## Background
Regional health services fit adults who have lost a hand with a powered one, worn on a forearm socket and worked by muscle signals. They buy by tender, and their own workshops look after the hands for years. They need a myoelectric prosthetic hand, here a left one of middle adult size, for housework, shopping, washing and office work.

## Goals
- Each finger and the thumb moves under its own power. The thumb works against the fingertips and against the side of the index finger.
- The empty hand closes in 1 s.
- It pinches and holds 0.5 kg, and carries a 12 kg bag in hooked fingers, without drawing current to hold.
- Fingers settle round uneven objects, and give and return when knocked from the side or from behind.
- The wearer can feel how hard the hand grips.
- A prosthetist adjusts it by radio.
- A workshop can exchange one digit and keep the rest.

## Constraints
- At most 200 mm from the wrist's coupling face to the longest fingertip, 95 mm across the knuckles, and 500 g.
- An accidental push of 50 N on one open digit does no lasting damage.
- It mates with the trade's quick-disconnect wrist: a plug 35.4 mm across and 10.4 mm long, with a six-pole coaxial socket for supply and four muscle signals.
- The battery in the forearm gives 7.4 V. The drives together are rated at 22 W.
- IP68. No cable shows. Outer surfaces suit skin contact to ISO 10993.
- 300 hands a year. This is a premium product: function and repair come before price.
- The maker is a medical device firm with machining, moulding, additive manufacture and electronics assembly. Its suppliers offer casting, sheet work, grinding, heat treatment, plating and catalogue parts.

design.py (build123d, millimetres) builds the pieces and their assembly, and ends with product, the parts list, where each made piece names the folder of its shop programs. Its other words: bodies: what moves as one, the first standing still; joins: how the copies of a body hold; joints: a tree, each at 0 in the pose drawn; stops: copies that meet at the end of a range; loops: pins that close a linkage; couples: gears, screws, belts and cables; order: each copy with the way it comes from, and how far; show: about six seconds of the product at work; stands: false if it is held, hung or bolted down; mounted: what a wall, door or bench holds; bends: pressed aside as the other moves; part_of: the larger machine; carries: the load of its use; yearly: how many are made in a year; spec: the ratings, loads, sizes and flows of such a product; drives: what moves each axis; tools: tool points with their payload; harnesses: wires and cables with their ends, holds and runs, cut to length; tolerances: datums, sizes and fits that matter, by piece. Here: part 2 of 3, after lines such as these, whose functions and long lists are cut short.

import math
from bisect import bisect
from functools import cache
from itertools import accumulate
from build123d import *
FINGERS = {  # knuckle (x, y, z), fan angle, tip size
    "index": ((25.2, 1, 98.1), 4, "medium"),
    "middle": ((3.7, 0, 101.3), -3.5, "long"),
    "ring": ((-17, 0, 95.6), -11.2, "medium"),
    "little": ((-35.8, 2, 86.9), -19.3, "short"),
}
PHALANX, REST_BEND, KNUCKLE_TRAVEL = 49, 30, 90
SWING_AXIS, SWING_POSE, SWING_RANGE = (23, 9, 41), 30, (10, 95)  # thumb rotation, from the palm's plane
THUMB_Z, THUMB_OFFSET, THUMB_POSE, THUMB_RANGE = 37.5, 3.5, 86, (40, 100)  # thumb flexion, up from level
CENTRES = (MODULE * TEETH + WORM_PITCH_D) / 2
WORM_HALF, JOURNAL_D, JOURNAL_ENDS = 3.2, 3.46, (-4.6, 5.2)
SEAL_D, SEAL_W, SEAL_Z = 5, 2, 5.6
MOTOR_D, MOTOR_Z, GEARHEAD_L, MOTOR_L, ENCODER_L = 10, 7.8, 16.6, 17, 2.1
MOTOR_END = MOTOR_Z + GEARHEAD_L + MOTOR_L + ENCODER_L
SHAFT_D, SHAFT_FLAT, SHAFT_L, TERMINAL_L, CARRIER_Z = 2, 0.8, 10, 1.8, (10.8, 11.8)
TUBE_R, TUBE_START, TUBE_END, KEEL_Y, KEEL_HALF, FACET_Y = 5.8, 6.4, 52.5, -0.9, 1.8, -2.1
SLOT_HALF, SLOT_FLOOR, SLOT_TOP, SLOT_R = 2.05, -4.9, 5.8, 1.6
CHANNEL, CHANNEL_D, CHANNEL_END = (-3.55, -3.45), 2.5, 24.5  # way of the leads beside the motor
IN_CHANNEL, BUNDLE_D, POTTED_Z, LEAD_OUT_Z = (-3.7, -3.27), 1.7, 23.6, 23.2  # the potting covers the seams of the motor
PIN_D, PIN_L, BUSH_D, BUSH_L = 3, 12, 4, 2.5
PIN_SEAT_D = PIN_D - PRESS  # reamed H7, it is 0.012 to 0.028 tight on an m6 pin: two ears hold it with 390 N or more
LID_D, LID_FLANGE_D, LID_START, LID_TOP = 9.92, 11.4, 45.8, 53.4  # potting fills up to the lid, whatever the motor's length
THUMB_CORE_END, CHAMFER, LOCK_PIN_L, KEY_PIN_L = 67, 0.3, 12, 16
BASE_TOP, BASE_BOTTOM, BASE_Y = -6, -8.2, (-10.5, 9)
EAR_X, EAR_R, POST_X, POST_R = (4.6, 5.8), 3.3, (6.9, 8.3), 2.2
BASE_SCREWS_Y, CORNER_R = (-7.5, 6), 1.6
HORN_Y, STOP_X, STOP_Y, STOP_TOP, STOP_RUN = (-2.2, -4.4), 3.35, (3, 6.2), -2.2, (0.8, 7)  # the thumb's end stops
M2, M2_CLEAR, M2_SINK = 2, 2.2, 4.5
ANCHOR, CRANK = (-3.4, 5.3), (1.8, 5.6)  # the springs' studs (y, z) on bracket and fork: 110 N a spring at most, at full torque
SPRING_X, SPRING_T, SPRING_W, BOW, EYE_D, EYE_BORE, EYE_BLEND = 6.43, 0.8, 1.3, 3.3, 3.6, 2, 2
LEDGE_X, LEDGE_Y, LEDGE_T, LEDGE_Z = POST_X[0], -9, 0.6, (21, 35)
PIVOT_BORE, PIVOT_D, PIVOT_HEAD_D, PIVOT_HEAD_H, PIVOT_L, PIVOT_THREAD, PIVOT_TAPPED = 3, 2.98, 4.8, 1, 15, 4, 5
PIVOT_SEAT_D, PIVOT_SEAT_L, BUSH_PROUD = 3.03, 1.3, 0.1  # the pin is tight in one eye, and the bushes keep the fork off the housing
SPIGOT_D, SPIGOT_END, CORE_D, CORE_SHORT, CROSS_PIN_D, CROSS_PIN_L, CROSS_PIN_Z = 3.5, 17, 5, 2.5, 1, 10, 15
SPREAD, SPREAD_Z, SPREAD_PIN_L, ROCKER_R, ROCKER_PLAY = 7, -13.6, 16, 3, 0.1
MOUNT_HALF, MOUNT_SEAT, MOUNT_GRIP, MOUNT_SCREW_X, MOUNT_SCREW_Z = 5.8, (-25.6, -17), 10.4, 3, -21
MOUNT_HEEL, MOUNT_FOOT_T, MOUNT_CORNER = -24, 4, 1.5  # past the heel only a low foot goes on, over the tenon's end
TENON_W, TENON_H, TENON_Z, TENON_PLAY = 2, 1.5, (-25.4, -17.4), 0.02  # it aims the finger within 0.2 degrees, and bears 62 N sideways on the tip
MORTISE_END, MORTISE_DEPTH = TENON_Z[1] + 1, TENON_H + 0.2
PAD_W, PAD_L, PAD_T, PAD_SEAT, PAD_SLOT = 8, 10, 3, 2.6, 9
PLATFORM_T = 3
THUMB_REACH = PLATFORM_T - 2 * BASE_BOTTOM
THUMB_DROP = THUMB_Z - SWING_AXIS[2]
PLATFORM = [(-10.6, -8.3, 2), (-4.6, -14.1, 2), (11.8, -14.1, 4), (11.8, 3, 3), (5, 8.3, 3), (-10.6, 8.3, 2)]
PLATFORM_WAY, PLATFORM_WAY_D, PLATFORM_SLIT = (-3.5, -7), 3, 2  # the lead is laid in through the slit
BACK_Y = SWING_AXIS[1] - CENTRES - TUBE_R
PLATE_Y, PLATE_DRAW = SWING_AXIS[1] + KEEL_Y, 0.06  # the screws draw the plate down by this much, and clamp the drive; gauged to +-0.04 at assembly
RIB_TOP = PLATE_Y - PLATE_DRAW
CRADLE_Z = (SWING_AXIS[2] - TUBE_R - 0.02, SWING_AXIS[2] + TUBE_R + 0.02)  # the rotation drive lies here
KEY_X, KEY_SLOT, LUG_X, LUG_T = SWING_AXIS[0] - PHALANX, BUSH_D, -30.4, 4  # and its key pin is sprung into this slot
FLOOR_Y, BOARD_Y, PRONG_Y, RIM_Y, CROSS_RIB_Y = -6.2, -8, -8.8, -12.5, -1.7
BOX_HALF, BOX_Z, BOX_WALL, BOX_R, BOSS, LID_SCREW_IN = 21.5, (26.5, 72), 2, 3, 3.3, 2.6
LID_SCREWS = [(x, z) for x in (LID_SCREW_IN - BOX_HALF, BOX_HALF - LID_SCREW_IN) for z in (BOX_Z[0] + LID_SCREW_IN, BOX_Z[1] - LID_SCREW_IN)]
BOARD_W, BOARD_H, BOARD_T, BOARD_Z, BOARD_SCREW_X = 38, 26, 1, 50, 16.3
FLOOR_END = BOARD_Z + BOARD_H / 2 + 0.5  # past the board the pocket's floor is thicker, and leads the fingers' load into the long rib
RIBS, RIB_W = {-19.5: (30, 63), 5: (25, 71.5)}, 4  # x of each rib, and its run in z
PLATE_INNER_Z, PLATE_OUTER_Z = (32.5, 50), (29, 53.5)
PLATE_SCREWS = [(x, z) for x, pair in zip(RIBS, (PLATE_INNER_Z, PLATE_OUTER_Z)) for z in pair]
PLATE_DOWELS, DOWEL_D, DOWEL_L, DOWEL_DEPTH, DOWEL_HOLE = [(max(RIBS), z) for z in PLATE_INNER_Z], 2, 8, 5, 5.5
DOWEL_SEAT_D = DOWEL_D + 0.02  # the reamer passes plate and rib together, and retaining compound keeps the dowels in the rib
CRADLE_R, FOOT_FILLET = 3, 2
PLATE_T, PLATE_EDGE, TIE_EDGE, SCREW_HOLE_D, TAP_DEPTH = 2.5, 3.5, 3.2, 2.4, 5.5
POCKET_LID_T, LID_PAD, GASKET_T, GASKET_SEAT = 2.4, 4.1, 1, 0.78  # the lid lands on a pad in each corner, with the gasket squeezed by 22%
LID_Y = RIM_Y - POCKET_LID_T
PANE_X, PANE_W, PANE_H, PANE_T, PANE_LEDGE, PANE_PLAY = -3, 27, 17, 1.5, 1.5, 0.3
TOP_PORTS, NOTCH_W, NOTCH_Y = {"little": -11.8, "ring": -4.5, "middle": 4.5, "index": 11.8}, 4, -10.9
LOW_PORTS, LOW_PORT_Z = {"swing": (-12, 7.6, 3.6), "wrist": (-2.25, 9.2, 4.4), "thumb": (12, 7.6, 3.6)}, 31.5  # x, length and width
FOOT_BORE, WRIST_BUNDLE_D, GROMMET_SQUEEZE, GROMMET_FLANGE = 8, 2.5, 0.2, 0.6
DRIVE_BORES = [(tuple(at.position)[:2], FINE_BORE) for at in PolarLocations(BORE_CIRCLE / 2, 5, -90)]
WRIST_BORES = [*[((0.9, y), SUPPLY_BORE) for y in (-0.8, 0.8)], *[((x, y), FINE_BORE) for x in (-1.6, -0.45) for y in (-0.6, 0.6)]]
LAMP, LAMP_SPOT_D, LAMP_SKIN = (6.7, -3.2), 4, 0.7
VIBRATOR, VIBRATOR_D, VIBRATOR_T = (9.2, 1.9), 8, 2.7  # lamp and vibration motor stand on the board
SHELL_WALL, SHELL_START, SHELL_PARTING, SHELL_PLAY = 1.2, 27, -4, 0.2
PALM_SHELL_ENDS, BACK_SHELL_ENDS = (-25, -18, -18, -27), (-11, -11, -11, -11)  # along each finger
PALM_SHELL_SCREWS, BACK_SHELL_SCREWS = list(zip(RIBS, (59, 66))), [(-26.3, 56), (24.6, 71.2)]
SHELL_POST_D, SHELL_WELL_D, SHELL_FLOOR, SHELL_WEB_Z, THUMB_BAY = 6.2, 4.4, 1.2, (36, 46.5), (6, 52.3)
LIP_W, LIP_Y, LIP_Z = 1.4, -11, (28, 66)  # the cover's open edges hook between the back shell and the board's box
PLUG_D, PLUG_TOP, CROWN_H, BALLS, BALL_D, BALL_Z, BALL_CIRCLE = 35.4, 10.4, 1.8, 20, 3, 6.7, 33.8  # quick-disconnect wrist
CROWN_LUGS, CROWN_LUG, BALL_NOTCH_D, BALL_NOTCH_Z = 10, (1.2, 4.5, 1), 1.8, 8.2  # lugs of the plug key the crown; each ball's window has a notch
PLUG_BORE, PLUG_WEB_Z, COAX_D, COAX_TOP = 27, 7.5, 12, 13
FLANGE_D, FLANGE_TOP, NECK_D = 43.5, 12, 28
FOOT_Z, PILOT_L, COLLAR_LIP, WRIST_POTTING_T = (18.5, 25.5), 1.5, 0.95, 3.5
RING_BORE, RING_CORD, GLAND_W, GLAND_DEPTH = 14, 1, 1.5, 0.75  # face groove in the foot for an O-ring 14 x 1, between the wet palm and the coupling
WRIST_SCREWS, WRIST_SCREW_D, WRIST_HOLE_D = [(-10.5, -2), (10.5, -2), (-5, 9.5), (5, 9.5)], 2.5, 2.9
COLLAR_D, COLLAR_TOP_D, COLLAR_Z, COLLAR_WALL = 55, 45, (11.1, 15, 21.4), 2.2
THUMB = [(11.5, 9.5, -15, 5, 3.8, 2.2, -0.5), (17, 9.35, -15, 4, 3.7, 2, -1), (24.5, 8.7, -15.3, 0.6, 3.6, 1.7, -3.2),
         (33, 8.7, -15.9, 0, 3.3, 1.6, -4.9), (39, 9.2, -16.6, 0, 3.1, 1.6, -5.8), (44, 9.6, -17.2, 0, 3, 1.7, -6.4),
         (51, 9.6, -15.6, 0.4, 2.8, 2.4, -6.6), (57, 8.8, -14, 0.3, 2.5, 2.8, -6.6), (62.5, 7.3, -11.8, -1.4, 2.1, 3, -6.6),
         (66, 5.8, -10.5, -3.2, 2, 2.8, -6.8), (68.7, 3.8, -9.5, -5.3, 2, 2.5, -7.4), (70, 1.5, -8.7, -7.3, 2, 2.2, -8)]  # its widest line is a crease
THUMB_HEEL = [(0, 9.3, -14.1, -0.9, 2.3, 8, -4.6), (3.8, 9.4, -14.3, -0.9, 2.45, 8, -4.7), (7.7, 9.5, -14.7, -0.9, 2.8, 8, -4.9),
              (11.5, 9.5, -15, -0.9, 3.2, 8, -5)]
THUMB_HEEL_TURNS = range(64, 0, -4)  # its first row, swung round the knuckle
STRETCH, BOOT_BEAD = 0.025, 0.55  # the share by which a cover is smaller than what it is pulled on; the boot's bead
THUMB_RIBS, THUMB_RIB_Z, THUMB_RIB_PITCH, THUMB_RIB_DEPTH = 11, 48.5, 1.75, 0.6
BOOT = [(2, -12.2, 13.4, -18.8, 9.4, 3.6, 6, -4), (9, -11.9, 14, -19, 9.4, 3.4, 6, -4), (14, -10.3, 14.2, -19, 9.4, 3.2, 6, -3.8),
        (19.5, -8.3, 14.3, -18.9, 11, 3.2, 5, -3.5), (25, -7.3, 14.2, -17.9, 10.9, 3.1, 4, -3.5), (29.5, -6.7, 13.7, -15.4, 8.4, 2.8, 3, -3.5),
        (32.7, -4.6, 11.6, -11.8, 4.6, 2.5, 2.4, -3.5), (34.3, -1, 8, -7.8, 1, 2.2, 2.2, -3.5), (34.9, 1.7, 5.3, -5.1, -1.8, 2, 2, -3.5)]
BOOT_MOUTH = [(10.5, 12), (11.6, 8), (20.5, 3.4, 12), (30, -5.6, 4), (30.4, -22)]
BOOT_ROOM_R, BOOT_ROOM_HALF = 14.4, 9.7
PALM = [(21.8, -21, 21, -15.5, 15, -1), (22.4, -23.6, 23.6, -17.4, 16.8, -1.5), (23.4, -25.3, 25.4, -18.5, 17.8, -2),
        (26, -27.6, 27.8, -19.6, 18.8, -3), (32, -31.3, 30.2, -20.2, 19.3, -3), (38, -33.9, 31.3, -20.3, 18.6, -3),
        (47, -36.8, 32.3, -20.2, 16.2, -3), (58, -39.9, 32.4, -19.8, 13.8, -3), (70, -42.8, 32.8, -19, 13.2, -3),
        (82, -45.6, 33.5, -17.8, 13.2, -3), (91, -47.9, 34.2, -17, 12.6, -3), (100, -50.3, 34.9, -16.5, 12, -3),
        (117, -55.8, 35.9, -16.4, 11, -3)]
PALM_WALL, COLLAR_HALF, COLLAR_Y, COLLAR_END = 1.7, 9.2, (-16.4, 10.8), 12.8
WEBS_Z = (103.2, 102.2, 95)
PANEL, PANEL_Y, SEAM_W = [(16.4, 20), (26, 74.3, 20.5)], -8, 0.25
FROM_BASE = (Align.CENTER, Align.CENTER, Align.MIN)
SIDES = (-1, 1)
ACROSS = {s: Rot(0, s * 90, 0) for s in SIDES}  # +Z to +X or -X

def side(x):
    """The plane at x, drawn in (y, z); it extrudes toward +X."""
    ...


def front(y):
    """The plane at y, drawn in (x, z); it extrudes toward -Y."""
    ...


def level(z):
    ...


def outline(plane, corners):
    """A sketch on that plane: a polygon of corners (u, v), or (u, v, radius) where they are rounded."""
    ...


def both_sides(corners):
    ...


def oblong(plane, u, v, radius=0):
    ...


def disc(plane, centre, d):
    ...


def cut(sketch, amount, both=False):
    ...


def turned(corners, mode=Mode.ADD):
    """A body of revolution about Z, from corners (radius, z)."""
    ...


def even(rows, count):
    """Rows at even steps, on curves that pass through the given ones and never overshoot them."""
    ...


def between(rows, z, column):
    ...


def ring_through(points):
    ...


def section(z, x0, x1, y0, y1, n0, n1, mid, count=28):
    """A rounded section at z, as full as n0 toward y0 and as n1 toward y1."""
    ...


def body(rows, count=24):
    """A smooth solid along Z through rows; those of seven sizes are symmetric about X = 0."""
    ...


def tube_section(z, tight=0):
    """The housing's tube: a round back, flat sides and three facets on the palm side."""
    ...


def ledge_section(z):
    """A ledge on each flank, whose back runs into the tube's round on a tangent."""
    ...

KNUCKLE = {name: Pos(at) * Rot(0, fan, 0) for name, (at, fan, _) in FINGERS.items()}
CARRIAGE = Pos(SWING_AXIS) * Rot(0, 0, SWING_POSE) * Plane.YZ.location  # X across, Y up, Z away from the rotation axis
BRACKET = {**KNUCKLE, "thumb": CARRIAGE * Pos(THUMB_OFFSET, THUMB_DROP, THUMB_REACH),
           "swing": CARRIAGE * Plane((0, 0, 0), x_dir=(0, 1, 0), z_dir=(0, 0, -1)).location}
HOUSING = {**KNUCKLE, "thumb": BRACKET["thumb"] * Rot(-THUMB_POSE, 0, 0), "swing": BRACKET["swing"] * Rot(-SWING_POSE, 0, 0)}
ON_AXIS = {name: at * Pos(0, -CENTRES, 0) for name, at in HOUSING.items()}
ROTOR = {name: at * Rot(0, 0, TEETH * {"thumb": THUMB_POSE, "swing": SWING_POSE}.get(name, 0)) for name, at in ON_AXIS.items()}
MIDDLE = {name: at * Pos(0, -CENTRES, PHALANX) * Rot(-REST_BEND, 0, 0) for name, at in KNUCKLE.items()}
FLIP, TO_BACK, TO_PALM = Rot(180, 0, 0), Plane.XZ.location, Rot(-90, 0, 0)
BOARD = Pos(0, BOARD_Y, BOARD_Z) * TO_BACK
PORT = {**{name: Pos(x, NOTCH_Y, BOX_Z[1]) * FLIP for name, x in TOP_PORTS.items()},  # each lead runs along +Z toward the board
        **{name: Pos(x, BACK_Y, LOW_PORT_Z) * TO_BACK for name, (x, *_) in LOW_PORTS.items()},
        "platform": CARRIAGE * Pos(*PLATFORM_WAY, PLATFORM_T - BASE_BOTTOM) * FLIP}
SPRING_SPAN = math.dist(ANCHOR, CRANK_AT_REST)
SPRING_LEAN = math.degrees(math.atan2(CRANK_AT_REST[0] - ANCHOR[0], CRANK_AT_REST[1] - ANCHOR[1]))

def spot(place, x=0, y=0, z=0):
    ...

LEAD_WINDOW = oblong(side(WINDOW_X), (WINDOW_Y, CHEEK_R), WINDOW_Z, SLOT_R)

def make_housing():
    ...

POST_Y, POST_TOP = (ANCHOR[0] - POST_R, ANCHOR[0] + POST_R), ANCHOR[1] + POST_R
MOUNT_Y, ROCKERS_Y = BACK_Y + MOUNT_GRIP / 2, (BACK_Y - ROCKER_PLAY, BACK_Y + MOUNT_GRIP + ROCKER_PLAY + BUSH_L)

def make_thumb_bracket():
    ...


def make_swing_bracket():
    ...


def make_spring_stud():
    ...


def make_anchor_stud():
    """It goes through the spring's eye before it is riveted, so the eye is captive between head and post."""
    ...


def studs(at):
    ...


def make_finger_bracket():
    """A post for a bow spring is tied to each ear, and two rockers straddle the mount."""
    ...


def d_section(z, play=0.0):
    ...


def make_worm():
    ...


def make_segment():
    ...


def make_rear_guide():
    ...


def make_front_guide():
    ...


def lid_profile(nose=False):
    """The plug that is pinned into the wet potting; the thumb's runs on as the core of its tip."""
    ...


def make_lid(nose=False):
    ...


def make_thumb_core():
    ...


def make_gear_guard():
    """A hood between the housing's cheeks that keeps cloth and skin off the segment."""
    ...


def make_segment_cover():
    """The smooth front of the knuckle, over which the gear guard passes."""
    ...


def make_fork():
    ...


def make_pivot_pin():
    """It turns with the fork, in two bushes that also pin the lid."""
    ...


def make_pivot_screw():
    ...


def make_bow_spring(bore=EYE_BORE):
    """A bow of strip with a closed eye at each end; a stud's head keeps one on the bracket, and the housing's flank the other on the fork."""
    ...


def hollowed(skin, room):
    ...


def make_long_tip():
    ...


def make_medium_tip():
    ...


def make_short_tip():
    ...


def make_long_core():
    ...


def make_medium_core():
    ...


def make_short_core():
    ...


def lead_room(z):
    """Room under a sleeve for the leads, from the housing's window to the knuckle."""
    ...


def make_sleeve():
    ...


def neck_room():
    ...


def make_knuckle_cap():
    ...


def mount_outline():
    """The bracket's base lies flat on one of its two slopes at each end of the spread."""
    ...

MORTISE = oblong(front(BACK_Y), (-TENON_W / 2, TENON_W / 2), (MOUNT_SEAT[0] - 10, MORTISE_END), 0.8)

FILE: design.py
def tenon_outline(name):
    half = (TENON_W - TENON_PLAY) / 2
    return oblong(Plane(KNUCKLE[name] * front(BACK_Y).location), (-half, half), TENON_Z, CHAMFER)


def make_finger_mount():
    with BuildPart() as part:
        extrude(mount_outline(), -MOUNT_GRIP)
        extrude(outline(front(BACK_Y), both_sides([(MOUNT_HALF, MOUNT_SEAT[0], MOUNT_CORNER), (MOUNT_HALF, MOUNT_SEAT[1])])), -MOUNT_FOOT_T)
        cut(MORTISE, -MORTISE_DEPTH)
        chamfer([edge for edge in part.edges().group_by(Axis.Y)[0] if abs(edge.center().X) < TENON_W and edge.center().Z < SPREAD_Z], CHAMFER)
        cut(oblong(front(BACK_Y), (-PAD_SLOT / 2, PAD_SLOT / 2), (BASE_BOTTOM - PAD_SEAT, BASE_BOTTOM)), -MOUNT_GRIP)
        cut(disc(front(BACK_Y), (0, SPREAD_Z), PIN_SEAT_D), -MOUNT_GRIP)
        for s in SIDES:
            cut(disc(front(BACK_Y), (s * MOUNT_SCREW_X, MOUNT_SCREW_Z), M2_CLEAR), -MOUNT_GRIP)
    return part.part


def make_spread_pad():
    """70 Shore A, squeezed by 13%; about 2 N at the fingertip rocks the finger onto a shoulder."""
    with BuildPart() as part:
        extrude(oblong(level(0), (-PAD_W / 2, PAD_W / 2), (-PAD_L / 2, PAD_L / 2), 0.5), PAD_T)
    return part.part


# The thumb
PLATFORM_SCREWS = [*[(y, 0) for y in BASE_SCREWS_Y], *[(THUMB_OFFSET, THUMB_DROP + y) for y in BASE_SCREWS_Y]]


def make_thumb_platform():
    with BuildPart() as part:
        extrude(outline(level(0), PLATFORM), PLATFORM_T)
        with Locations(*PLATFORM_SCREWS):
            Hole(M2 / 2)
        with Locations(PLATFORM_WAY):
            Hole(PLATFORM_WAY_D / 2)
            Box(PLATFORM_SLIT, 10, 2 * PLATFORM_T, align=(Align.CENTER, Align.MAX, Align.CENTER), mode=Mode.SUBTRACT)
    return part.part


@cache
def thumb_skin():
    with BuildPart() as part:
        add(body(THUMB, 32))
        cut(outline(side(0), [(-17, 53), (-13.3, 55.8, 1), (-8.3, 71), (-17, 71)]), 11, both=True)  # nail
        for k in range(THUMB_RIBS):
            z = THUMB_RIB_Z + k * THUMB_RIB_PITCH
            y = between(THUMB, z, 3) - THUMB_RIB_DEPTH
            cut(outline(side(0), [(y, z - 0.3, 0.25), (y + 2, z - 0.7), (y + 2, z + 0.7), (y, z + 0.3, 0.25)]), 11, both=True)
        for s in SIDES:
            cut(disc(side(s * 7.2), (-0.8, 20.5), 1), s * 3)  # a blind hole that holds nothing
    return part.part


def thumb_room():
    start = THUMB[0][0] - 1
    with BuildPart() as core:
        turned([(0, TUBE_END), *[(r * (1 - STRETCH), z) for r, z in lid_profile(True)[3:]], (0, THUMB_CORE_END)])
    with BuildPart() as part:
        extrude(tube_section(start, STRETCH * TUBE_R), TUBE_END - start)
        extrude(ledge_section(start), LEDGE_Z[1] - start)
        add(Pos(0, -CENTRES, 0) * core.part)
        extrude(lead_room(start), 3)
    return part.part


def make_thumb_sleeve():
    return hollowed(thumb_skin(), thumb_room())


@cache
def thumb_cap_skin():
    with BuildPart() as part:
        rings = [section(z, -half, half, *rest) for z, half, *rest in even(THUMB_HEEL, 15)]
        add(Solid.make_loft([*[Rot(turn, 0, 0) * rings[0] for turn in THUMB_HEEL_TURNS], *rings]))
        cut(outline(side(0), [(-1.9, 13), (-1.9, 5.5), (-9.2, -0.5, 3), (-8.2, -5.6, 3), (-2, -10.6), (8, -10.6), (8, 13)]), 11, both=True)
    return part.part


def thumb_cap_room():
    with BuildPart() as part:
        add(neck_room())
        extrude(oblong(level(-1), (-8.1, 8.1), (-4.6, 5), 0.8), 14)  # for the leads and the bracket's ears
        extrude(disc(side(0), (0, 0), 2 * math.hypot(HORN_Y[1], TUBE_START) + 0.6), EAR_X[1] + 0.3, both=True)  # and for their horns
    return part.part


def make_thumb_cap():
    return hollowed(thumb_cap_skin(), thumb_cap_room())


@cache
def boot_skin():
    with BuildPart() as part:
        add(body(BOOT, 24))
        cut(outline(side(0), [(y, z, *r) for z, y, *r in (*BOOT_MOUTH, (37, -22), (37, 12))]), 16, both=True)
    return part.part


def boot_room():
    face = PLATFORM_T - BASE_BOTTOM
    with BuildPart() as barrel:  # the thumb's cap turns in here
        turned([(0, -BOOT_ROOM_HALF), (BOOT_ROOM_R, -BOOT_ROOM_HALF, 7.6), (BOOT_ROOM_R, BOOT_ROOM_HALF, 7.6), (0, BOOT_ROOM_HALF)])
    with BuildPart() as part:
        add(Pos(THUMB_OFFSET, THUMB_DROP, THUMB_REACH) * Rot(0, 90, 0) * barrel.part)
        split(bisect_by=level(face), keep=Keep.TOP)
        extrude(outline(level(0), PLATFORM), -BASE_BOTTOM)
        with BuildSketch():
            add(outline(level(0), PLATFORM))
            offset(amount=-BOOT_BEAD)
        extrude(amount=face)
        bracket = both_sides([(5.2, BASE_Y[0] - 0.1), (POST_X[1] + 0.1, POST_Y[0] - 0.1), (POST_X[1] + 0.1, 4), (BOOT_ROOM_HALF - 0.6, 16)])
        extrude(outline(level(face), [(x + THUMB_OFFSET, y + THUMB_DROP) for x, y in bracket]), EAR_R - BASE_BOTTOM)
    return part.part


def make_thumb_boot():
    return hollowed(boot_skin(), boot_room())


# The palm
def on_finger(name, x, z):
    """A point of a finger's frame as (x, z) of the hand."""
    return tuple(spot(KNUCKLE[name], x, 0, z)[::2])


def eased(t):
    t = min(max(t, 0), 1)
    return t * t * (3 - 2 * t)


def palm_section(z, x0, x1, back, palm, mid, wall):
    """Oval at the wrist; toward the fingers it parts into four knuckles with a valley between each two."""
    full = lambda u, n: max(1 - abs(u) ** n, 0) ** (1 / n)
    fingers = list(FINGERS.values())[::-1]
    high = max(z, 80)
    left, right = (x0, x1) if z >= 80 else (between(PALM, high, 1), between(PALM, high, 2))
    centres = [at[0] + (high - at[2]) * math.tan(math.radians(fan)) for at, fan, _ in fingers]
    stations = []  # x, the knuckle's y, how far toward the hand's edge, how far into a valley
    for k, ((at, fan, _), centre) in enumerate(zip(fingers, centres)):
        for t in (-0.99, -0.93, -0.72, -0.4, 0, 0.4, 0.72, 0.93, 0.99):
            if (k == 0 and t < 0) or (k == 3 and t > 0):
                stations.append((centre + abs(t) * ((left if t < 0 else right) - centre), at[1], t, 0))
            elif abs(t) < 0.95:
                stations.append((centre + t * COLLAR_HALF / math.cos(math.radians(fan)), at[1], 0, 1 - full(0.96 * t, 2.7)))
        if k < 3:
            beside = fingers[k + 1][0]
            stations.append(((centre + centres[k + 1]) / 2, (at[1] + beside[1]) / 2, 0, 0.52))
    halves = []
    for y, collar, n_palm, n_collar, depth in ((back, COLLAR_Y[0], 3.2, 2.7, 1), (palm, COLLAR_Y[1], 3.8, 4.5, 0.6)):
        inward, points = math.copysign(wall, y), []
        for x, knuckle_y, edge, valley in stations:
            u = (2 * x - left - right) / (right - left)
            oval = (y - inward - mid) * full(u, n_palm)
            arch_y, arch_z = (between([(c, *f[0][1:]) for c, f in zip(centres, fingers)], min(max(x, centres[0]), centres[-1]), k) for k in (1, 2))
            along = z - arch_z
            knuckle = (arch_y + (knuckle_y - arch_y) * eased((along + 10) / 14) + collar - inward - mid) * full(edge, n_collar)
            rise = oval + (knuckle - oval) * eased((along + 42) / 38)
            rise *= 1 - depth * valley * eased((along + 22) / 32) ** 2.2
            points.append(((x0 + x1) / 2 + u * ((x1 - x0) / 2 - wall), mid + rise, z))
        halves.append(points)
    ring = [(x0 + wall, mid, z), *halves[0], (x1 - wall, mid, z), *reversed(halves[1])]
    return ring_through(ring[-13:] + ring[:-13])


@cache
def palm_body(wall=0):
    rows = [(PALM[0][0] + wall, *PALM[1][1:]), *PALM[3:]] if wall else PALM
    return Solid.make_loft([palm_section(*row, wall) for row in even(rows, 30 if wall else 44)])


def swung(angle):
    """The thumb carriage's plane at that angle of rotation."""
    return Plane(Pos(SWING_AXIS) * Rot(0, 0, angle) * Plane.YZ.location)


def panel_outline(inset=0):
    with BuildSketch(front(PANEL_Y)) as sketch:
        add(outline(Plane.XY, both_sides(PANEL)))
        if inset:
            offset(amount=-inset)
    return sketch.sketch


def beyond(ends):
    """All that lies past these distances from the four knuckles."""
    arch = [on_finger("index", 20, ends[0]), *[on_finger(name, 0, end) for name, end in zip(FINGERS, ends)], on_finger("little", -20, ends[-1])]
    return outline(front(0), [*arch, (-70, 130), (50, 130)])


@cache
def palm_skin():
    names = list(FINGERS)
    with BuildPart() as swept:  # by the thumb's boot
        ends = [swung(angle).location for angle in SWING_RANGE]
        for at in ends:
            extrude(outline(Plane(at).offset(1.5), [(-12.5, -20, 8), (14.6, -20, 8), (14.6, 9.9, 4), (-12.5, 9.9, 4)]), 40)
        extrude(outline(level(SWING_AXIS[2] - 20), [spot(ends[0], 0, 0, 2)[:2], spot(ends[0], 0, 0, 40)[:2],
                                                    spot(ends[1], 0, 0, 40)[:2], spot(ends[1], 0, 0, 2)[:2]]), 29.9)
    with BuildPart() as part:
        add(palm_body())
        for a, b, z in zip(names, names[1:], WEBS_Z):  # webs between the collars
            edges = [[on_finger(name, s * COLLAR_HALF, h)[::-1] for h in (0, 40)] for name, s in ((a, -1), (b, 1))]
            xa, xb = (between(edge, z, 1) for edge in edges)
            radius = 0.48 * (xa - xb)
            cut(outline(front(0), [(xa, z, radius), edges[0][1][::-1], edges[1][1][::-1], (xb, z, radius)]), 25, both=True)
        for name, at in KNUCKLE.items():
            rim = [(-25, COLLAR_END), (COLLAR_END, COLLAR_END, COLLAR_END - 0.2), (COLLAR_END, -1), (25, -1), (25, 45), (-25, 45)]
            cut(outline(Plane(at * side(0).location), rim), COLLAR_HALF + 2.6, both=True)
        cut(panel_outline(), 15)  # open at the back, through the cuff
        add(swept.part, mode=Mode.SUBTRACT)
    return part.solids().sort_by(SortBy.VOLUME)[-1]


@cache
def palm_room():
    half = POST_X[1] + 0.1
    with BuildPart() as part:
        add(palm_body(PALM_WALL))
        cut(beyond([-6] * 4), 25, both=True)
        cut(box_outline(front(LID_Y)), 10)  # the cover lies on the lid's margin
        cut(outline(level(LIP_Z[0]), both_sides([(BOX_HALF + LIP_W, -25), (BOX_HALF + LIP_W, LIP_Y), (BOX_HALF, LIP_Y), (BOX_HALF, LID_Y)])), LIP_Z[1] - LIP_Z[0])
        lining = [(0, -21), (15.5, -21, 9), (15.5, 10.8, 4.9), (4.2, 10.8), (4.2, 5.1), (13.9, 5.1, 0.5), (13.9, -5.1, 0.5), (4.2, -5.1), (4.2, -9, 1), (0, -9)]
        cut(outline(swung(SWING_RANGE[1]).offset(0.6), lining), 20)  # the cover lines the thumb's socket
        for at in KNUCKLE.values():
            pocket = both_sides([(half, -15.1, 7.4), (half, 3, 2), (3, BASE_Y[1] + 0.3, 2)])
            extrude(outline(Plane(at).offset(BASE_BOTTOM - 1), pocket), 26)
            extrude(oblong(Plane(at * front(0).location), (-7.8, 7.8), (-1.2, 20), 1.5), -16)  # the finger closes through here
        extrude(disc(level(PALM[0][0] - 1), (0, 0), NECK_D * (1 - STRETCH)), 5)
    return part.part


def make_palm_cover():
    return hollowed(palm_skin(), palm_room())


@cache
def panel_skin():
    with BuildPart() as part:
        extrude(panel_outline(SEAM_W), 15)
        add(palm_body(), mode=Mode.INTERSECT)
    return part.part


PANEL_LIP = [(PANEL_Y, PALM[0][0] + PALM_WALL), (LID_Y, PALM[0][0] + PALM_WALL + 0.6)]  # (y, z) of its drafted inner face


def panel_room():
    x, z = LAMP[0], BOARD_Z + LAMP[1]
    with BuildPart() as part:
        extrude(outline(side(0), [*PANEL_LIP, (LID_Y, 80), (PANEL_Y, 80)]), 30, both=True)
        extrude(disc(level(FOOT_Z[0]), (0, 0), NECK_D + SEAM_W), FOOT_Z[1] - FOOT_Z[0])
        # a thin skin over the status lamp; it is moulded without pigment
        extrude(disc(front(between(PALM, z, 3) + LAMP_SKIN), (x, z), LAMP_SPOT_D), -6, taper=-15)
    return part.part


def make_back_panel():
    """Bonded to the pocket's lid with RTV silicone, it shuts the cover's opening; the lid's screws lie beside it, under the cover's edges."""
    return hollowed(panel_skin(), panel_room())


@cache
def shell_hollow():
    return Solid.make_loft([palm_section(*row, PALM_WALL + SHELL_WALL) for row in even(PALM[3:-1], 20)])


def shell(way, ends, seat, screws, webs=()):
    """The half toward +Y or -Y, with a post for each screw that stands on the seat."""
    with BuildPart() as hollow:
        add(shell_hollow())
        for stand in (*[disc(front(seat), at, SHELL_POST_D) for at in screws], *webs):
            cut(stand, -way * 20)
    with BuildPart() as part:
        extrude(oblong(front(SHELL_PARTING), (-50, 40), (SHELL_START, 100)), -way * 25)
        cut(beyond(ends), 30, both=True)
        add(palm_body(PALM_WALL), mode=Mode.INTERSECT)
        add(hollow.part, mode=Mode.SUBTRACT)
        for at in screws:
            cut(disc(front(seat), at, SCREW_HOLE_D), -way * SHELL_FLOOR)
            cut(disc(front(seat + way * SHELL_FLOOR), at, SHELL_WELL_D), -way * 20)
    return part.part


def make_palm_shell():
    webs = [oblong(front(PLATE_Y + PLATE_T + SHELL_PLAY), (x - SHELL_WALL, x), SHELL_WEB_Z) for x in RIBS]  # pressed, the heel of the hand bears on the plate
    gusset = oblong(front(SHELL_PARTING), (-50, -17), (SHELL_START, SHELL_START + SHELL_WALL))
    with BuildPart() as part:
        add(shell(1, PALM_SHELL_ENDS, RIB_TOP, PALM_SHELL_SCREWS, [*webs, gusset]))
        cut(oblong(front(0), (THUMB_BAY[0], 50), (0, THUMB_BAY[1]), 4), 25, both=True)
        cut(oblong(side(KEY_X), (-10, PLATE_Y), (CRADLE_Z[0] - 0.5, SWING_AXIS[2]), 1), -10)  # for the rotation drive's end
        for at in PLATE_SCREWS[1::2]:
            cut(disc(front(PLATE_Y + PLATE_T), at, SHELL_WELL_D + SHELL_PLAY), -10)  # for the heads of the plate's upper screws
    return part.part


def make_back_shell():
    half = BOX_HALF + LIP_W
    with BuildPart() as part:
        add(shell(-1, BACK_SHELL_ENDS, PRONG_Y, BACK_SHELL_SCREWS))
        cut(box_outline(front(PANEL_Y), SHELL_PLAY) + oblong(front(PANEL_Y), (-half, half), (0, LIP_Z[1] + SHELL_PLAY)) + panel_outline(), 15)
        cut(oblong(front(PRONG_Y - 0.4), (28.2, 40), (71.5, 82)), -10)  # for the index finger's prong
    return part.part


def box_outline(plane, grow=0):
    return oblong(plane, (-BOX_HALF - grow, BOX_HALF + grow), (BOX_Z[0] - grow, BOX_Z[1] + grow), BOX_R + grow)


def notch_outline(plane, grow=0):
    """A finger lead's notch about the lead, with its open side toward +Y."""
    r = NOTCH_W / 2 + grow
    with BuildSketch(plane) as sketch:
        with BuildLine():
            ThreePointArc((-r, 0), (0, -r), (r, 0))
            Polyline(*both_sides([(r, 0), (r, NOTCH_Y - RIM_Y + grow / 2)]))
        make_face()
    return sketch.sketch


def port_outline(plane, name, grow=0):
    with BuildSketch(plane) as sketch:
        SlotOverall(*(size + 2 * grow for size in LOW_PORTS[name][1:]))
    return sketch.sketch


def grommet(waist, flange, wall, bores):
    """At its free size. It seals by squeeze, in its port and round each single wire, and needs no bond to the insulation."""
    with BuildPart() as part:
        extrude(waist, wall)
        for z in (-GROMMET_FLANGE, wall):
            extrude(Pos(0, 0, z) * flange, GROMMET_FLANGE)
        for at, d in bores:
            with Locations(at):
                Hole(d / 2)
    return part.part


def make_finger_grommet():
    half = NOTCH_W / 2 + GROMMET_SQUEEZE + GROMMET_FLANGE
    flange = oblong(Plane.XY, (-half, half), (-NOTCH_W / 2, NOTCH_Y - RIM_Y), 0.5)
    return grommet(notch_outline(Plane.XY, GROMMET_SQUEEZE), flange, BOX_WALL, DRIVE_BORES)


def floor_grommet(name, bores):
    return grommet(port_outline(Plane.XY, name, GROMMET_SQUEEZE), port_outline(Plane.XY, name, GROMMET_FLANGE), BACK_Y - FLOOR_Y, bores)


def make_thumb_grommet():
    return floor_grommet("thumb", DRIVE_BORES)


def make_wrist_grommet():
    return floor_grommet("wrist", WRIST_BORES)


def notched_box(plane, inset, notch, radii):
    """The box's outline, drawn in by inset, with a square out of each corner; radii of the outer and the inner corners."""
    x, low, high, (outer, inner) = BOX_HALF - inset, BOX_Z[0] + inset, BOX_Z[1] - inset, radii
    return outline(plane, both_sides([(x - notch, low, outer), (x - notch, low + notch, inner), (x, low + notch, outer),
                                      (x, high - notch, outer), (x - notch, high - notch, inner), (x - notch, high, outer)]))


def pocket_outline(plane):
    """The board's pocket, with a boss for a lid screw in each corner."""
    return notched_box(plane, BOX_WALL, BOSS, (1.6, 1.6))


MOUNT_SCREWS = [on_finger(name, s * MOUNT_SCREW_X, MOUNT_SCREW_Z) for name in FINGERS for s in SIDES]
PRONG_ROOT = {"index": -24.5, "middle": -26, "ring": -22.5, "little": -24.5}  # along each finger


def skeleton_plan():
    """The board's box, and a prong for each finger."""
    half, top, prongs = MOUNT_HALF + 0.3, MOUNT_SEAT[1], []
    for name, root in PRONG_ROOT.items():
        corners = [(half, root), (half, top), (-half, top), (-half, root)]
        prongs += [(*on_finger(name, *c), 1.6) for c in corners[name == "little":]]
    return [(BOX_HALF, BOX_Z[0], BOX_R), (BOX_HALF, 62, 4), *prongs, (LUG_X, 56, 4), (LUG_X, CRADLE_Z[1]),
            (-BOX_HALF, CRADLE_Z[1], 2.2), (-BOX_HALF, BOX_Z[0], BOX_R)]


CRADLE_FILLETS = [*[((x - RIB_W / 2, x + RIB_W / 2), CRADLE_Z[0], 1) for x in RIBS], ((min(RIBS) - RIB_W / 2, max(RIBS) + RIB_W / 2), CRADLE_Z[1], -1)]
RIB_FILLETS = [*CRADLE_FILLETS, ((max(RIBS) - RIB_W / 2, max(RIBS) + RIB_W / 2), RIBS[max(RIBS)][1], 1)]  # the long rib runs out in the same radius

def make_skeleton():
    pilot, neck = COAX_D / 2 - 0.02, NECK_D / 2
    with BuildPart() as foot:
        turned([(0, FOOT_Z[0] - PILOT_L), (pilot, FOOT_Z[0] - PILOT_L), (pilot, FOOT_Z[0]), (neck, FOOT_Z[0]), (neck, BOX_Z[0], FOOT_FILLET),
                (neck + FOOT_FILLET + 1, BOX_Z[0]), (0, BOX_Z[0] + 1)])
        for y, s in ((RIM_Y, 1), (BACK_Y, -1)):
            cut(oblong(front(y), (-NECK_D, NECK_D), (FOOT_Z[1], BOX_Z[1])), s * NECK_D)
    with BuildPart() as part:
        extrude(outline(front(BACK_Y), skeleton_plan()), BACK_Y - PRONG_Y)
        extrude(box_outline(front(PRONG_Y)), PRONG_Y - RIM_Y)
        for name, (at, *_) in FINGERS.items():
            if at[1]:  # raised seats arch the row of knuckles
                extrude(oblong(Plane(KNUCKLE[name] * front(BACK_Y).location), (-MOUNT_HALF, MOUNT_HALF), (MOUNT_SEAT[0], MOUNT_SEAT[1] - 0.2), 1.5), at[1])
            extrude(tenon_outline(name), -TENON_H)
        extrude(oblong(front(CROSS_RIB_Y), (-BOX_HALF + 0.5, 19), (CRADLE_Z[1], BOARD_Z + 2.2), 2), CROSS_RIB_Y - BACK_Y)
        for x, run in RIBS.items():
            extrude(oblong(front(RIB_TOP), (x - RIB_W / 2, x + RIB_W / 2), run), RIB_TOP - BACK_Y)
        extrude(oblong(front(RIB_TOP), (LUG_X, -BOX_HALF), (CRADLE_Z[1], CRADLE_Z[1] + LUG_T)), RIB_TOP - BACK_Y)
        cut(oblong(level(CRADLE_Z[1]), (KEY_X - KEY_SLOT / 2, KEY_X + KEY_SLOT / 2), (CROSS_RIB_Y, RIB_TOP)), LUG_T)
        root = both_sides([(RIB_W / 2 + 2.3, FOOT_Z[1] - 1), (RIB_W / 2 + 2.3, FOOT_Z[1]), (RIB_W / 2, FOOT_Z[1], 2.2), (RIB_W / 2, FOOT_Z[1] + 4)])
        extrude(outline(front(RIB_TOP), [(max(RIBS) + x, *rest) for x, *rest in root]), RIB_TOP - BACK_Y)  # the long rib runs into the foot
        cut(oblong(side(0), (BACK_Y, 20), CRADLE_Z), 30, both=True)
        for (left, right), wall, s in RIB_FILLETS:
            extrude(oblong(side(left), (BACK_Y, BACK_Y + CRADLE_R), sorted((wall, wall + s * CRADLE_R)))
                    - disc(side(left), (BACK_Y + CRADLE_R, wall + s * CRADLE_R), 2 * CRADLE_R), right - left)
        add(foot.part)
        cut(pocket_outline(front(BOARD_Y)), 10)
        cut(pocket_outline(front(FLOOR_Y)) & oblong(front(FLOOR_Y), (BOX_WALL - BOX_HALF, BOX_HALF - BOX_WALL), (0, FLOOR_END), CORNER_R), FLOOR_Y - BOARD_Y)
        for s in SIDES:
            extrude(oblong(front(FLOOR_Y), sorted((s * (BOARD_SCREW_X - 2), s * (BOX_HALF - 0.1))), (BOARD_Z - 2, BOARD_Z + 2), 1.8), FLOOR_Y - BOARD_Y)
            cut(disc(front(BOARD_Y), (s * BOARD_SCREW_X, BOARD_Z), M2), 1 - TAP_DEPTH)
        for name in TOP_PORTS:
            cut(notch_outline(Plane(PORT[name])), BOX_WALL)
        for name in LOW_PORTS:
            cut(port_outline(Plane(PORT[name]), name), BACK_Y - FLOOR_Y)
        for at in LID_SCREWS:
            cut(disc(front(RIM_Y), at, M2), -TAP_DEPTH)
        for at in (*PLATE_SCREWS, *PALM_SHELL_SCREWS):
            cut(disc(front(RIB_TOP), at, M2), TAP_DEPTH)
        for at in PLATE_DOWELS:
            cut(disc(front(RIB_TOP), at, DOWEL_SEAT_D), DOWEL_HOLE)
        for at in (*MOUNT_SCREWS, *BACK_SHELL_SCREWS):
            cut(disc(front(0), at, M2), -PRONG_Y)
        for at in WRIST_SCREWS:
            cut(disc(level(FOOT_Z[0]), at, WRIST_SCREW_D), FOOT_Z[1] - FOOT_Z[0])
        cut(disc(level(FOOT_Z[0] - PILOT_L), (0, 0), FOOT_BORE), BOX_Z[0] - FOOT_Z[0] + PILOT_L)
        cut(disc(level(FOOT_Z[0]), (0, 0), RING_BORE + 2 * GLAND_W) - disc(level(FOOT_Z[0]), (0, 0), RING_BORE), GLAND_DEPTH)
    return part.part


def make_palm_plate(drilled=True):
    """A frame whose two sides are sprung over the rotation drive's keel, and clamp it in its cradle; one is dowelled to the long rib, and ties its two halves."""
    (left, right), (low, high) = RIBS, PLATE_INNER_Z
    first, last = (z + s * TIE_EDGE for z, s in zip(PLATE_OUTER_Z, SIDES))
    with BuildPart() as part:
        extrude(outline(level(0), [(left - PLATE_EDGE, low - PLATE_EDGE, 2), (right - TIE_EDGE, first, 4), (right + 2.4, first, 2),
                                   (right + 2.4, last, 2), (right - TIE_EDGE, last, 4), (left - PLATE_EDGE, high + PLATE_EDGE, 2)]), PLATE_T)
        cut(oblong(level(0), (left + PLATE_EDGE, right - 4.6), (low + 0.5, high - 0.5), 3), PLATE_T)
        if drilled:
            with Locations(*PLATE_DOWELS):
                Hole(DOWEL_SEAT_D / 2)
            with Locations(*PLATE_SCREWS):
                Hole(SCREW_HOLE_D / 2)
    return part.part


def pane_outline(z, grow=0):
    w, h = PANE_W / 2 + grow, PANE_H / 2 + grow
    return oblong(level(z), (PANE_X - w, PANE_X + w), (BOARD_Z - h, BOARD_Z + h), 4 + grow)


def make_pocket_lid():
    """Stiff enough to keep the gasket squeezed between its screws; radio and lamp look out through the window."""
    with BuildPart() as part:
        extrude(box_outline(level(0)), POCKET_LID_T)
        cut(notched_box(level(0), -1, LID_PAD + 1, (0, 1.5)), GASKET_SEAT)
        extrude(notched_box(level(0), BOX_WALL + 0.8, BOSS, (0.8, 2.4)), GASKET_SEAT)  # backs the gasket
        cut(pane_outline(0, -PANE_LEDGE), POCKET_LID_T)
        cut(pane_outline(POCKET_LID_T, PANE_PLAY), -PANE_T)
        with Locations(*[(x, z, POCKET_LID_T) for x, z in LID_SCREWS]):
            CounterSinkHole(M2_CLEAR / 2, M2_SINK / 2, counter_sink_angle=90)
    return part.part


def make_window():
    with BuildPart() as part:
        extrude(pane_outline(0), PANE_T)
    return part.part


def make_gasket():
    """30 Shore A; it passes inside the screws."""
    with BuildPart() as part:
        extrude(notched_box(level(0), 0, LID_PAD + 0.1, (2.4, 1.6)), GASKET_T)
        cut(pocket_outline(level(0)), GASKET_T)
    return part.part


def make_board():
    with BuildPart() as part:
        extrude(oblong(level(0), (-BOARD_W / 2, BOARD_W / 2), (-BOARD_H / 2, BOARD_H / 2)), BOARD_T)
        with Locations(*[(s * BOARD_SCREW_X, 0) for s in SIDES]):
            Hole(M2_CLEAR / 2)
    return part.part


# The wrist
def adapter_profile():
    return [(FLANGE_D / 2, PLUG_TOP), (FLANGE_D / 2, FLANGE_TOP - 0.3), (FLANGE_D / 2 - 0.3, FLANGE_TOP), (NECK_D / 2, FLANGE_TOP),
            (NECK_D / 2, FOOT_Z[0] - 0.3), (NECK_D / 2 - 0.3, FOOT_Z[0])]


def make_wrist_adapter():
    bore = COAX_D / 2
    with BuildPart() as part:
        turned([(bore, PLUG_TOP), *adapter_profile(), (bore + 0.4, FOOT_Z[0]), (bore, FOOT_Z[0] - 0.4)])
        for at in WRIST_SCREWS:
            cut(disc(level(PLUG_TOP), at, WRIST_HOLE_D), 10)
    return part.part


def collar_skin():
    low, knee, top = COLLAR_Z
    with BuildPart() as part:
        turned([(0, low), (COLLAR_D / 2, low, 0.8), (COLLAR_D / 2 - 0.1, knee, 2), (COLLAR_TOP_D / 2, top, 1.5), (0, top)])
    return part.part


def collar_room():
    low, knee, top = COLLAR_Z
    with BuildPart() as part:
        grip = FLANGE_D / 2 * (1 - STRETCH)
        turned([(0, low), (grip, low), (grip, FLANGE_TOP + 0.8), (COLLAR_D / 2 - COLLAR_WALL - 0.6, FLANGE_TOP + 0.8, 0.6),
                (COLLAR_D / 2 - COLLAR_WALL - 0.6, knee - 0.4, 1), (COLLAR_TOP_D / 2 - 1.2, top - COLLAR_WALL, 1),
                (NECK_D / 2 - COLLAR_LIP, top - COLLAR_WALL), (NECK_D / 2 - COLLAR_LIP, top), (0, top)])
    return part.part


def make_wrist_collar():
    return hollowed(collar_skin(), collar_room())


# Bought parts
def make_ball_ring(play=0.0):
    with BuildPart() as part:
        turned([(15.6 - play, BALL_Z - 0.4 - play), (16.4 + play, BALL_Z - 0.4 - play), (16.4 + play, BALL_Z + 0.4 + play), (15.6 - play, BALL_Z + 0.4 + play)])
        with Locations((0, 0, BALL_Z)):
            with PolarLocations(BALL_CIRCLE / 2, BALLS):
                Sphere(BALL_D / 2 + play)
    return part.part


def crown_lugs():
    deep, wide, high = CROWN_LUG
    with BuildPart() as part:
        with Locations((0, 0, CROWN_H - high)):
            with PolarLocations(PLUG_D / 2, CROWN_LUGS):
                Box(2 * deep, wide, high, align=FROM_BASE)
        Cylinder(PLUG_D / 2, CROWN_H, align=FROM_BASE, mode=Mode.INTERSECT)
    return part.part


def make_wrist_plug():
    race, lugs, r = make_ball_ring(0.04), crown_lugs(), PLUG_D / 2
    with BuildPart() as part:
        turned([(PLUG_BORE / 2, CROWN_H), (r, CROWN_H), (r, PLUG_TOP, 0.5), (COAX_D / 2, PLUG_TOP), (COAX_D / 2, PLUG_WEB_Z), (PLUG_BORE / 2, PLUG_WEB_Z)])
        add(lugs)
        add(race, mode=Mode.SUBTRACT)
        with Locations((0, 0, BALL_NOTCH_Z)):
            with PolarLocations(r, BALLS):
                Cylinder(BALL_NOTCH_D / 2, 1.2, rotation=(0, 90, 0), mode=Mode.SUBTRACT)
        for at in WRIST_SCREWS:
            cut(disc(level(0), at, WRIST_HOLE_D), PLUG_TOP)
    return part.part


def make_wrist_crown():
    lugs, r = crown_lugs(), PLUG_D / 2
    with BuildPart() as part:
        turned([(PLUG_BORE / 2, 0), (r - 0.6, 0), (r, 0.6), (r, CROWN_H), (PLUG_BORE / 2, CROWN_H)])
        add(lugs, mode=Mode.SUBTRACT)
    return part.part


def make_coaxial_socket():
    with BuildPart() as part:
        turned([(3.6, 2), (4.8, 2), (4.8, PLUG_WEB_Z), (COAX_D / 2 - 0.02, PLUG_WEB_Z), (COAX_D / 2 - 0.02, COAX_TOP, 0.4), (0, COAX_TOP),
                (0, 11), (1.6, 11), (1.6, 8), (2.6, 8), (2.6, 5), (3.6, 5)])
        extrude(disc(level(COAX_TOP), (0, 0), WRIST_BUNDLE_D), WRIST_POTTING_T)  # its six wires, as far as they are potted
    return part.part


def make_gearmotor():
    r, joint = MOTOR_D / 2 - 0.02, MOTOR_Z + GEARHEAD_L
    with BuildPart() as part:
        turned([(SHAFT_D / 2 + 0.02, MOTOR_Z), (r - 0.3, MOTOR_Z), (r, MOTOR_Z + 0.3), (r, MOTOR_END), (0, MOTOR_END),
                (0, CARRIER_Z[1] + 0.05), (3.1, CARRIER_Z[1] + 0.05), (3.1, CARRIER_Z[0] - 0.05), (SHAFT_D / 2 + 0.02, CARRIER_Z[0] - 0.05)])
        for z in (joint, joint + MOTOR_L):  # seams of gearhead, motor and encoder
            turned([(r - 0.3, z - 0.2), (r + 1, z - 0.2), (r + 1, z + 0.2), (r - 0.3, z + 0.2)], Mode.SUBTRACT)
        extrude(disc(level(MOTOR_END), (CHANNEL[0], CHANNEL[1] + CENTRES), CHANNEL_D - 0.2), -TERMINAL_L)  # terminal
        extrude(disc(level(LEAD_OUT_Z), (IN_CHANNEL[0], IN_CHANNEL[1] + CENTRES), BUNDLE_D), MOTOR_END - LEAD_OUT_Z)  # its five wires, folded back
    return part.part


def make_gearmotor_shaft():
    with BuildPart() as part:
        extrude(d_section(MOTOR_Z - SHAFT_L), SHAFT_L)
        extrude(disc(level(JOURNAL_ENDS[1] + 0.2), (0, 0), SHAFT_D), CARRIER_Z[0] - JOURNAL_ENDS[1])
        extrude(disc(level(CARRIER_Z[0]), (0, 0), 6), CARRIER_Z[1] - CARRIER_Z[0])  # last planet carrier
    return part.part


def make_shaft_seal():
    with BuildPart() as part:
        turned([(SHAFT_D / 2 - 0.05, 0.3), (1.4, 0.3), (1.5, 1.4), (1.9, 1.4), (1.9, 0), (SEAL_D / 2, 0), (SEAL_D / 2, SEAL_W),
                (1.15, SEAL_W), (SHAFT_D / 2 - 0.05, 0.8)])
    return part.part


def make_potting():
    """It fills the channel of the leads, and seals the whole bore behind the motor."""
    with BuildPart() as part:
        extrude(LEAD_WINDOW, -TUBE_R)
        extrude(tube_section(POTTED_Z), TUBE_END - POTTED_Z, mode=Mode.INTERSECT)
        extrude(disc(level(CHANNEL_END), CHANNEL, CHANNEL_D), TUBE_END - CHANNEL_END)
        cut(disc(level(0), (0, -CENTRES), MOTOR_D), TUBE_END)
        extrude(disc(level(MOTOR_END), (0, -CENTRES), MOTOR_D), LID_START - MOTOR_END)
        cut(disc(level(0), IN_CHANNEL, BUNDLE_D), MOTOR_END)
        cut(disc(level(MOTOR_END), CHANNEL, CHANNEL_D - 0.2), -TERMINAL_L)
    return part.part


def tube(outside, bore, length):
    with BuildPart() as part:
        extrude(disc(level(0), (0, 0), outside), length)
        Hole(bore / 2)
    return part.part


def make_bush():
    return tube(BUSH_D, PIN_D + 0.04, BUSH_L)


def make_platform_grommet():
    """At its free size; it goes on the lead before the plug does."""
    return tube(PLATFORM_WAY_D + GROMMET_SQUEEZE, BUNDLE_D, PLATFORM_T)


def make_wrist_potting():
    """It seals the coaxial socket's back and the wires in it, whose PTFE comes etched for bonding."""
    return tube(COAX_D, WRIST_BUNDLE_D, WRIST_POTTING_T)


def make_wrist_o_ring():
    """At its free size."""
    with BuildPart() as part:
        Torus((RING_BORE + RING_CORD) / 2, RING_CORD / 2)
    return part.part


def make_dowel(d, length):
    with BuildPart() as part:
        Cylinder(d / 2, length, align=FROM_BASE)
        chamfer(part.edges().filter_by(GeomType.CIRCLE), d / 10)
    return part.part


def make_spring_pin(d, length):
    with BuildPart() as part:
        add(make_dowel(d, length))
        Hole(0.3 * d)
        cut(oblong(level(0), (0, d), (-0.08, 0.08)), length)
    return part.part


def make_screw(kind, d, length):
    r = d / 2
    head = {"cap": [(r, 0), (0.7 * d + 0.5, 0), (0.7 * d + 0.5, d, 0.2), (0, d)],
            "pan": [(r, 0), (d, 0), (d, 0.8 * d, 0.45 * d), (0, 0.8 * d)],
            "countersunk": [(r, -0.62 * d), (1.12 * d, 0), (0, 0)]}[kind]
    with BuildPart() as part:
        turned([(0, -length), (0.76 * r, -length), (r, 0.12 * d - length), *head])
        with BuildSketch(level(head[-1][1])):
            if kind == "pan":
                Rectangle(d, 0.25 * d)
                Rectangle(0.25 * d, d)
            else:
                RegularPolygon(0.36 * d, 6, major_radius=False)
        extrude(amount=-0.44 * d, mode=Mode.SUBTRACT)
    return part.part


def make_vibrator():
    with BuildPart() as part:
        turned([(0, 0), (VIBRATOR_D / 2, 0), (VIBRATOR_D / 2, VIBRATOR_T, 0.4), (0, VIBRATOR_T)])
    return part.part


SPRING = Pos(0, *ANCHOR) * Rot(-SPRING_LEAN, 0, 0) * Plane((-SPRING_T / 2, 0, SPRING_SPAN / 2), x_dir=(0, 0, 1), z_dir=(1, 0, 0)).location

if __name__ == "__main__":
    housing, worm, segment, segment_cover = make_housing(), make_worm(), make_segment(), make_segment_cover()
    rear_guide, front_guide, lid, guard = make_rear_guide(), make_front_guide(), make_lid(), make_gear_guard()
    motor, shaft, seal, potting = make_gearmotor(), make_gearmotor_shaft(), make_shaft_seal(), make_potting()
    bush, pin, cross_pin = make_bush(), make_dowel(PIN_D, PIN_L), make_spring_pin(CROSS_PIN_D, CROSS_PIN_L)
    fork, pivot_pin, pivot_screw, spring, stud = make_fork(), make_pivot_pin(), make_pivot_screw(), make_bow_spring(), make_spring_stud()
    finger_bracket, mount, pad, spread_pin = make_finger_bracket(), make_finger_mount(), make_spread_pad(), make_dowel(PIN_D, SPREAD_PIN_L)
    sleeve, cap, medium_tip, medium_core = make_sleeve(), make_knuckle_cap(), make_medium_tip(), make_medium_core()
    sunk_screw, pan_screw, board_screw = make_screw("countersunk", M2, 5), make_screw("pan", M2, 5), make_screw("pan", M2, 4)
    mount_screw, wrist_screw, plate_screw = make_screw("cap", M2, 14), make_screw("cap", WRIST_SCREW_D, 16), make_screw("pan", M2, 6)
    finger_grommet, thumb_grommet, anchor_stud, plate_dowel = make_finger_grommet(), make_thumb_grommet(), make_anchor_stud(), make_dowel(DOWEL_D, DOWEL_L)
    assembly = Compound(children=[
        Location() * make_skeleton(),  # Palm skeleton-1
        Location() * make_palm_cover(),  # Palm cover-1
        Location() * make_back_panel(),  # Back panel-1
        Location() * make_palm_shell(),  # Palm shell-1
        Location() * make_back_shell(),  # Back shell-1
        *[Pos(x, RIB_TOP + SHELL_FLOOR, z) * TO_PALM * pan_screw for x, z in PALM_SHELL_SCREWS],  # Shell screw
        *[Pos(x, PRONG_Y - SHELL_FLOOR, z) * TO_BACK * pan_screw for x, z in BACK_SHELL_SCREWS],  # Shell screw
        Pos(0, PLATE_Y + PLATE_T, 0) * TO_BACK * make_palm_plate(),  # Palm plate-1
        *[Pos(x, PLATE_Y + PLATE_T, z) * TO_PALM * plate_screw for x, z in PLATE_SCREWS],  # Plate screw
        *[Pos(x, RIB_TOP - DOWEL_DEPTH, z) * TO_PALM * plate_dowel for x, z in PLATE_DOWELS],  # Plate dowel
        BOARD * make_board(),  # Controller board-1
        *[BOARD * Pos(s * BOARD_SCREW_X, 0, BOARD_T) * board_screw for s in SIDES],  # Board screw
        Pos(0, RIM_Y, 0) * TO_BACK * make_gasket(),  # Gasket-1
        Pos(0, RIM_Y, 0) * TO_BACK * make_pocket_lid(),  # Pocket lid-1
        Pos(0, LID_Y + PANE_T, 0) * TO_BACK * make_window(),  # Window-1
        *[Pos(x, LID_Y, z) * TO_BACK * sunk_screw for x, z in LID_SCREWS],  # Pocket screw
        BOARD * Pos(*VIBRATOR, BOARD_T) * make_vibrator(),  # Vibration motor-1
        *[PORT[name] * finger_grommet for name in FINGERS],  # Finger grommet
        *[PORT[name] * thumb_grommet for name in ("thumb", "swing")],  # Thumb grommet
        PORT["wrist"] * make_wrist_grommet(),  # Wrist grommet-1
        PORT["platform"] * make_platform_grommet(),  # Platform grommet-1
        Pos(0, 0, COAX_TOP) * make_wrist_potting(),  # Wrist potting-1
        Pos(0, 0, FOOT_Z[0] + GLAND_DEPTH / 2) * make_wrist_o_ring(),  # Wrist O-ring-1
        Location() * make_wrist_adapter(),  # Wrist adapter-1
        Location() * make_wrist_collar(),  # Wrist collar-1
        Location() * make_wrist_plug(),  # Wrist plug-1
        Location() * make_ball_ring(),  # Wrist ball ring-1
        Location() * make_wrist_crown(),  # Wrist crown-1
        Location() * make_coaxial_socket(),  # Coaxial socket-1
        *[Pos(x, y, PLUG_WEB_Z) * FLIP * wrist_screw for x, y in WRIST_SCREWS],  # Wrist screw
        *[at * finger_bracket for at in KNUCKLE.values()],  # Finger bracket
        BRACKET["thumb"] * make_thumb_bracket(),  # Thumb bracket-1
        BRACKET["swing"] * make_swing_bracket(),  # Swing bracket-1
        *[BRACKET[name] * Pos(0, y, BASE_TOP) * sunk_screw for name in ("thumb", "swing") for y in BASE_SCREWS_Y],  # Bracket screw
        *[at * Plane.YZ.location * segment for at in BRACKET.values()],  # Worm wheel segment
        *[at * segment_cover for at in BRACKET.values()],  # Segment cover
        *[at * Pos(-PIN_L / 2, 0, 0) * ACROSS[1] * pin for at in BRACKET.values()],  # Hinge pin
        *[at * housing for at in HOUSING.values()],  # Drive housing
        *[at * Pos(s * SLOT_HALF, 0, 0) * ACROSS[s] * bush for at in HOUSING.values() for s in SIDES],  # Bush
        *[at * rear_guide for at in ON_AXIS.values()],  # Rear guide
        *[at * worm for at in ROTOR.values()],  # Worm
        *[at * front_guide for at in ON_AXIS.values()],  # Front guide
        *[at * Pos(0, 0, SEAL_Z) * seal for at in ON_AXIS.values()],  # Shaft seal
        *[at * motor for at in ON_AXIS.values()],  # Gearmotor
        *[at * shaft for at in ROTOR.values()],  # Gearmotor shaft
        *[at * potting for at in HOUSING.values()],  # Lead potting
        *[at * lid for name, at in ON_AXIS.items() if name != "thumb"],  # Housing lid
        *[at * guard for name, at in HOUSING.items() if name != "thumb"],  # Gear guard
        ON_AXIS["thumb"] * Pos(-LOCK_PIN_L / 2, 0, PHALANX) * ACROSS[1] * make_spring_pin(BUSH_D, LOCK_PIN_L),  # Lock pin-1
        ON_AXIS["swing"] * Pos(-TUBE_R, 0, PHALANX) * ACROSS[1] * make_spring_pin(BUSH_D, KEY_PIN_L),  # Key pin-1
        *[at * mount for at in KNUCKLE.values()],  # Finger mount
        *[at * Pos(0, MOUNT_Y, BASE_BOTTOM - PAD_SEAT) * pad for at in KNUCKLE.values()],  # Spread pad
        *[at * Pos(0, MOUNT_Y + SPREAD_PIN_L / 2, SPREAD_Z) * TO_BACK * spread_pin for at in KNUCKLE.values()],  # Spread pin
        *[at * Pos(0, y, SPREAD_Z) * TO_BACK * bush for at in KNUCKLE.values() for y in ROCKERS_Y],  # Rocker bush
        *[at * Pos(s * MOUNT_SCREW_X, BACK_Y + MOUNT_GRIP, MOUNT_SCREW_Z) * TO_PALM * mount_screw for at in KNUCKLE.values() for s in SIDES],  # Mount screw
        *[at * sleeve for at in KNUCKLE.values()],  # Finger sleeve
        *[at * cap for at in KNUCKLE.values()],  # Knuckle cap
        *[at * Pos(s * SPRING_X, 0, 0) * SPRING * spring for at in KNUCKLE.values() for s in SIDES],  # Bow spring
        *[at * seat * anchor_stud for at in KNUCKLE.values() for seat in studs(ANCHOR)],  # Anchor stud
        *[at * seat * stud for at in MIDDLE.values() for seat in studs(CRANK)],  # Spring stud
        *[ON_AXIS[name] * Pos(s * (TUBE_R + BUSH_PROUD), 0, PHALANX) * ACROSS[-s] * bush for name in FINGERS for s in SIDES],  # Pivot bush
        *[at * fork for at in MIDDLE.values()],  # Finger fork
        *[ON_AXIS[name] * Pos(-PIVOT_L / 2, 0, PHALANX) * ACROSS[-1] * pivot_pin for name in FINGERS],  # Pivot pin
        *[ON_AXIS[name] * Pos(PIVOT_L / 2, 0, PHALANX) * ACROSS[1] * pivot_screw for name in FINGERS],  # Pivot screw
        *[at * Pos(-CROSS_PIN_L / 2, 0, CROSS_PIN_Z) * ACROSS[1] * cross_pin for at in MIDDLE.values()],  # Cross pin
        *[MIDDLE[name] * medium_core for name in ("index", "ring")],  # Medium core
        MIDDLE["middle"] * make_long_core(),  # Long core-1
        MIDDLE["little"] * make_short_core(),  # Short core-1
        MIDDLE["index"] * medium_tip,  # Index fingertip-1
        MIDDLE["middle"] * make_long_tip(),  # Middle fingertip-1
        MIDDLE["ring"] * medium_tip,  # Ring fingertip-1
        MIDDLE["little"] * make_short_tip(),  # Little fingertip-1
        CARRIAGE * Pos(0, 0, -BASE_BOTTOM) * make_thumb_platform(),  # Thumb platform-1
        CARRIAGE * make_thumb_boot(),  # Thumb boot-1
        ON_AXIS["thumb"] * make_thumb_core(),  # Thumb core-1
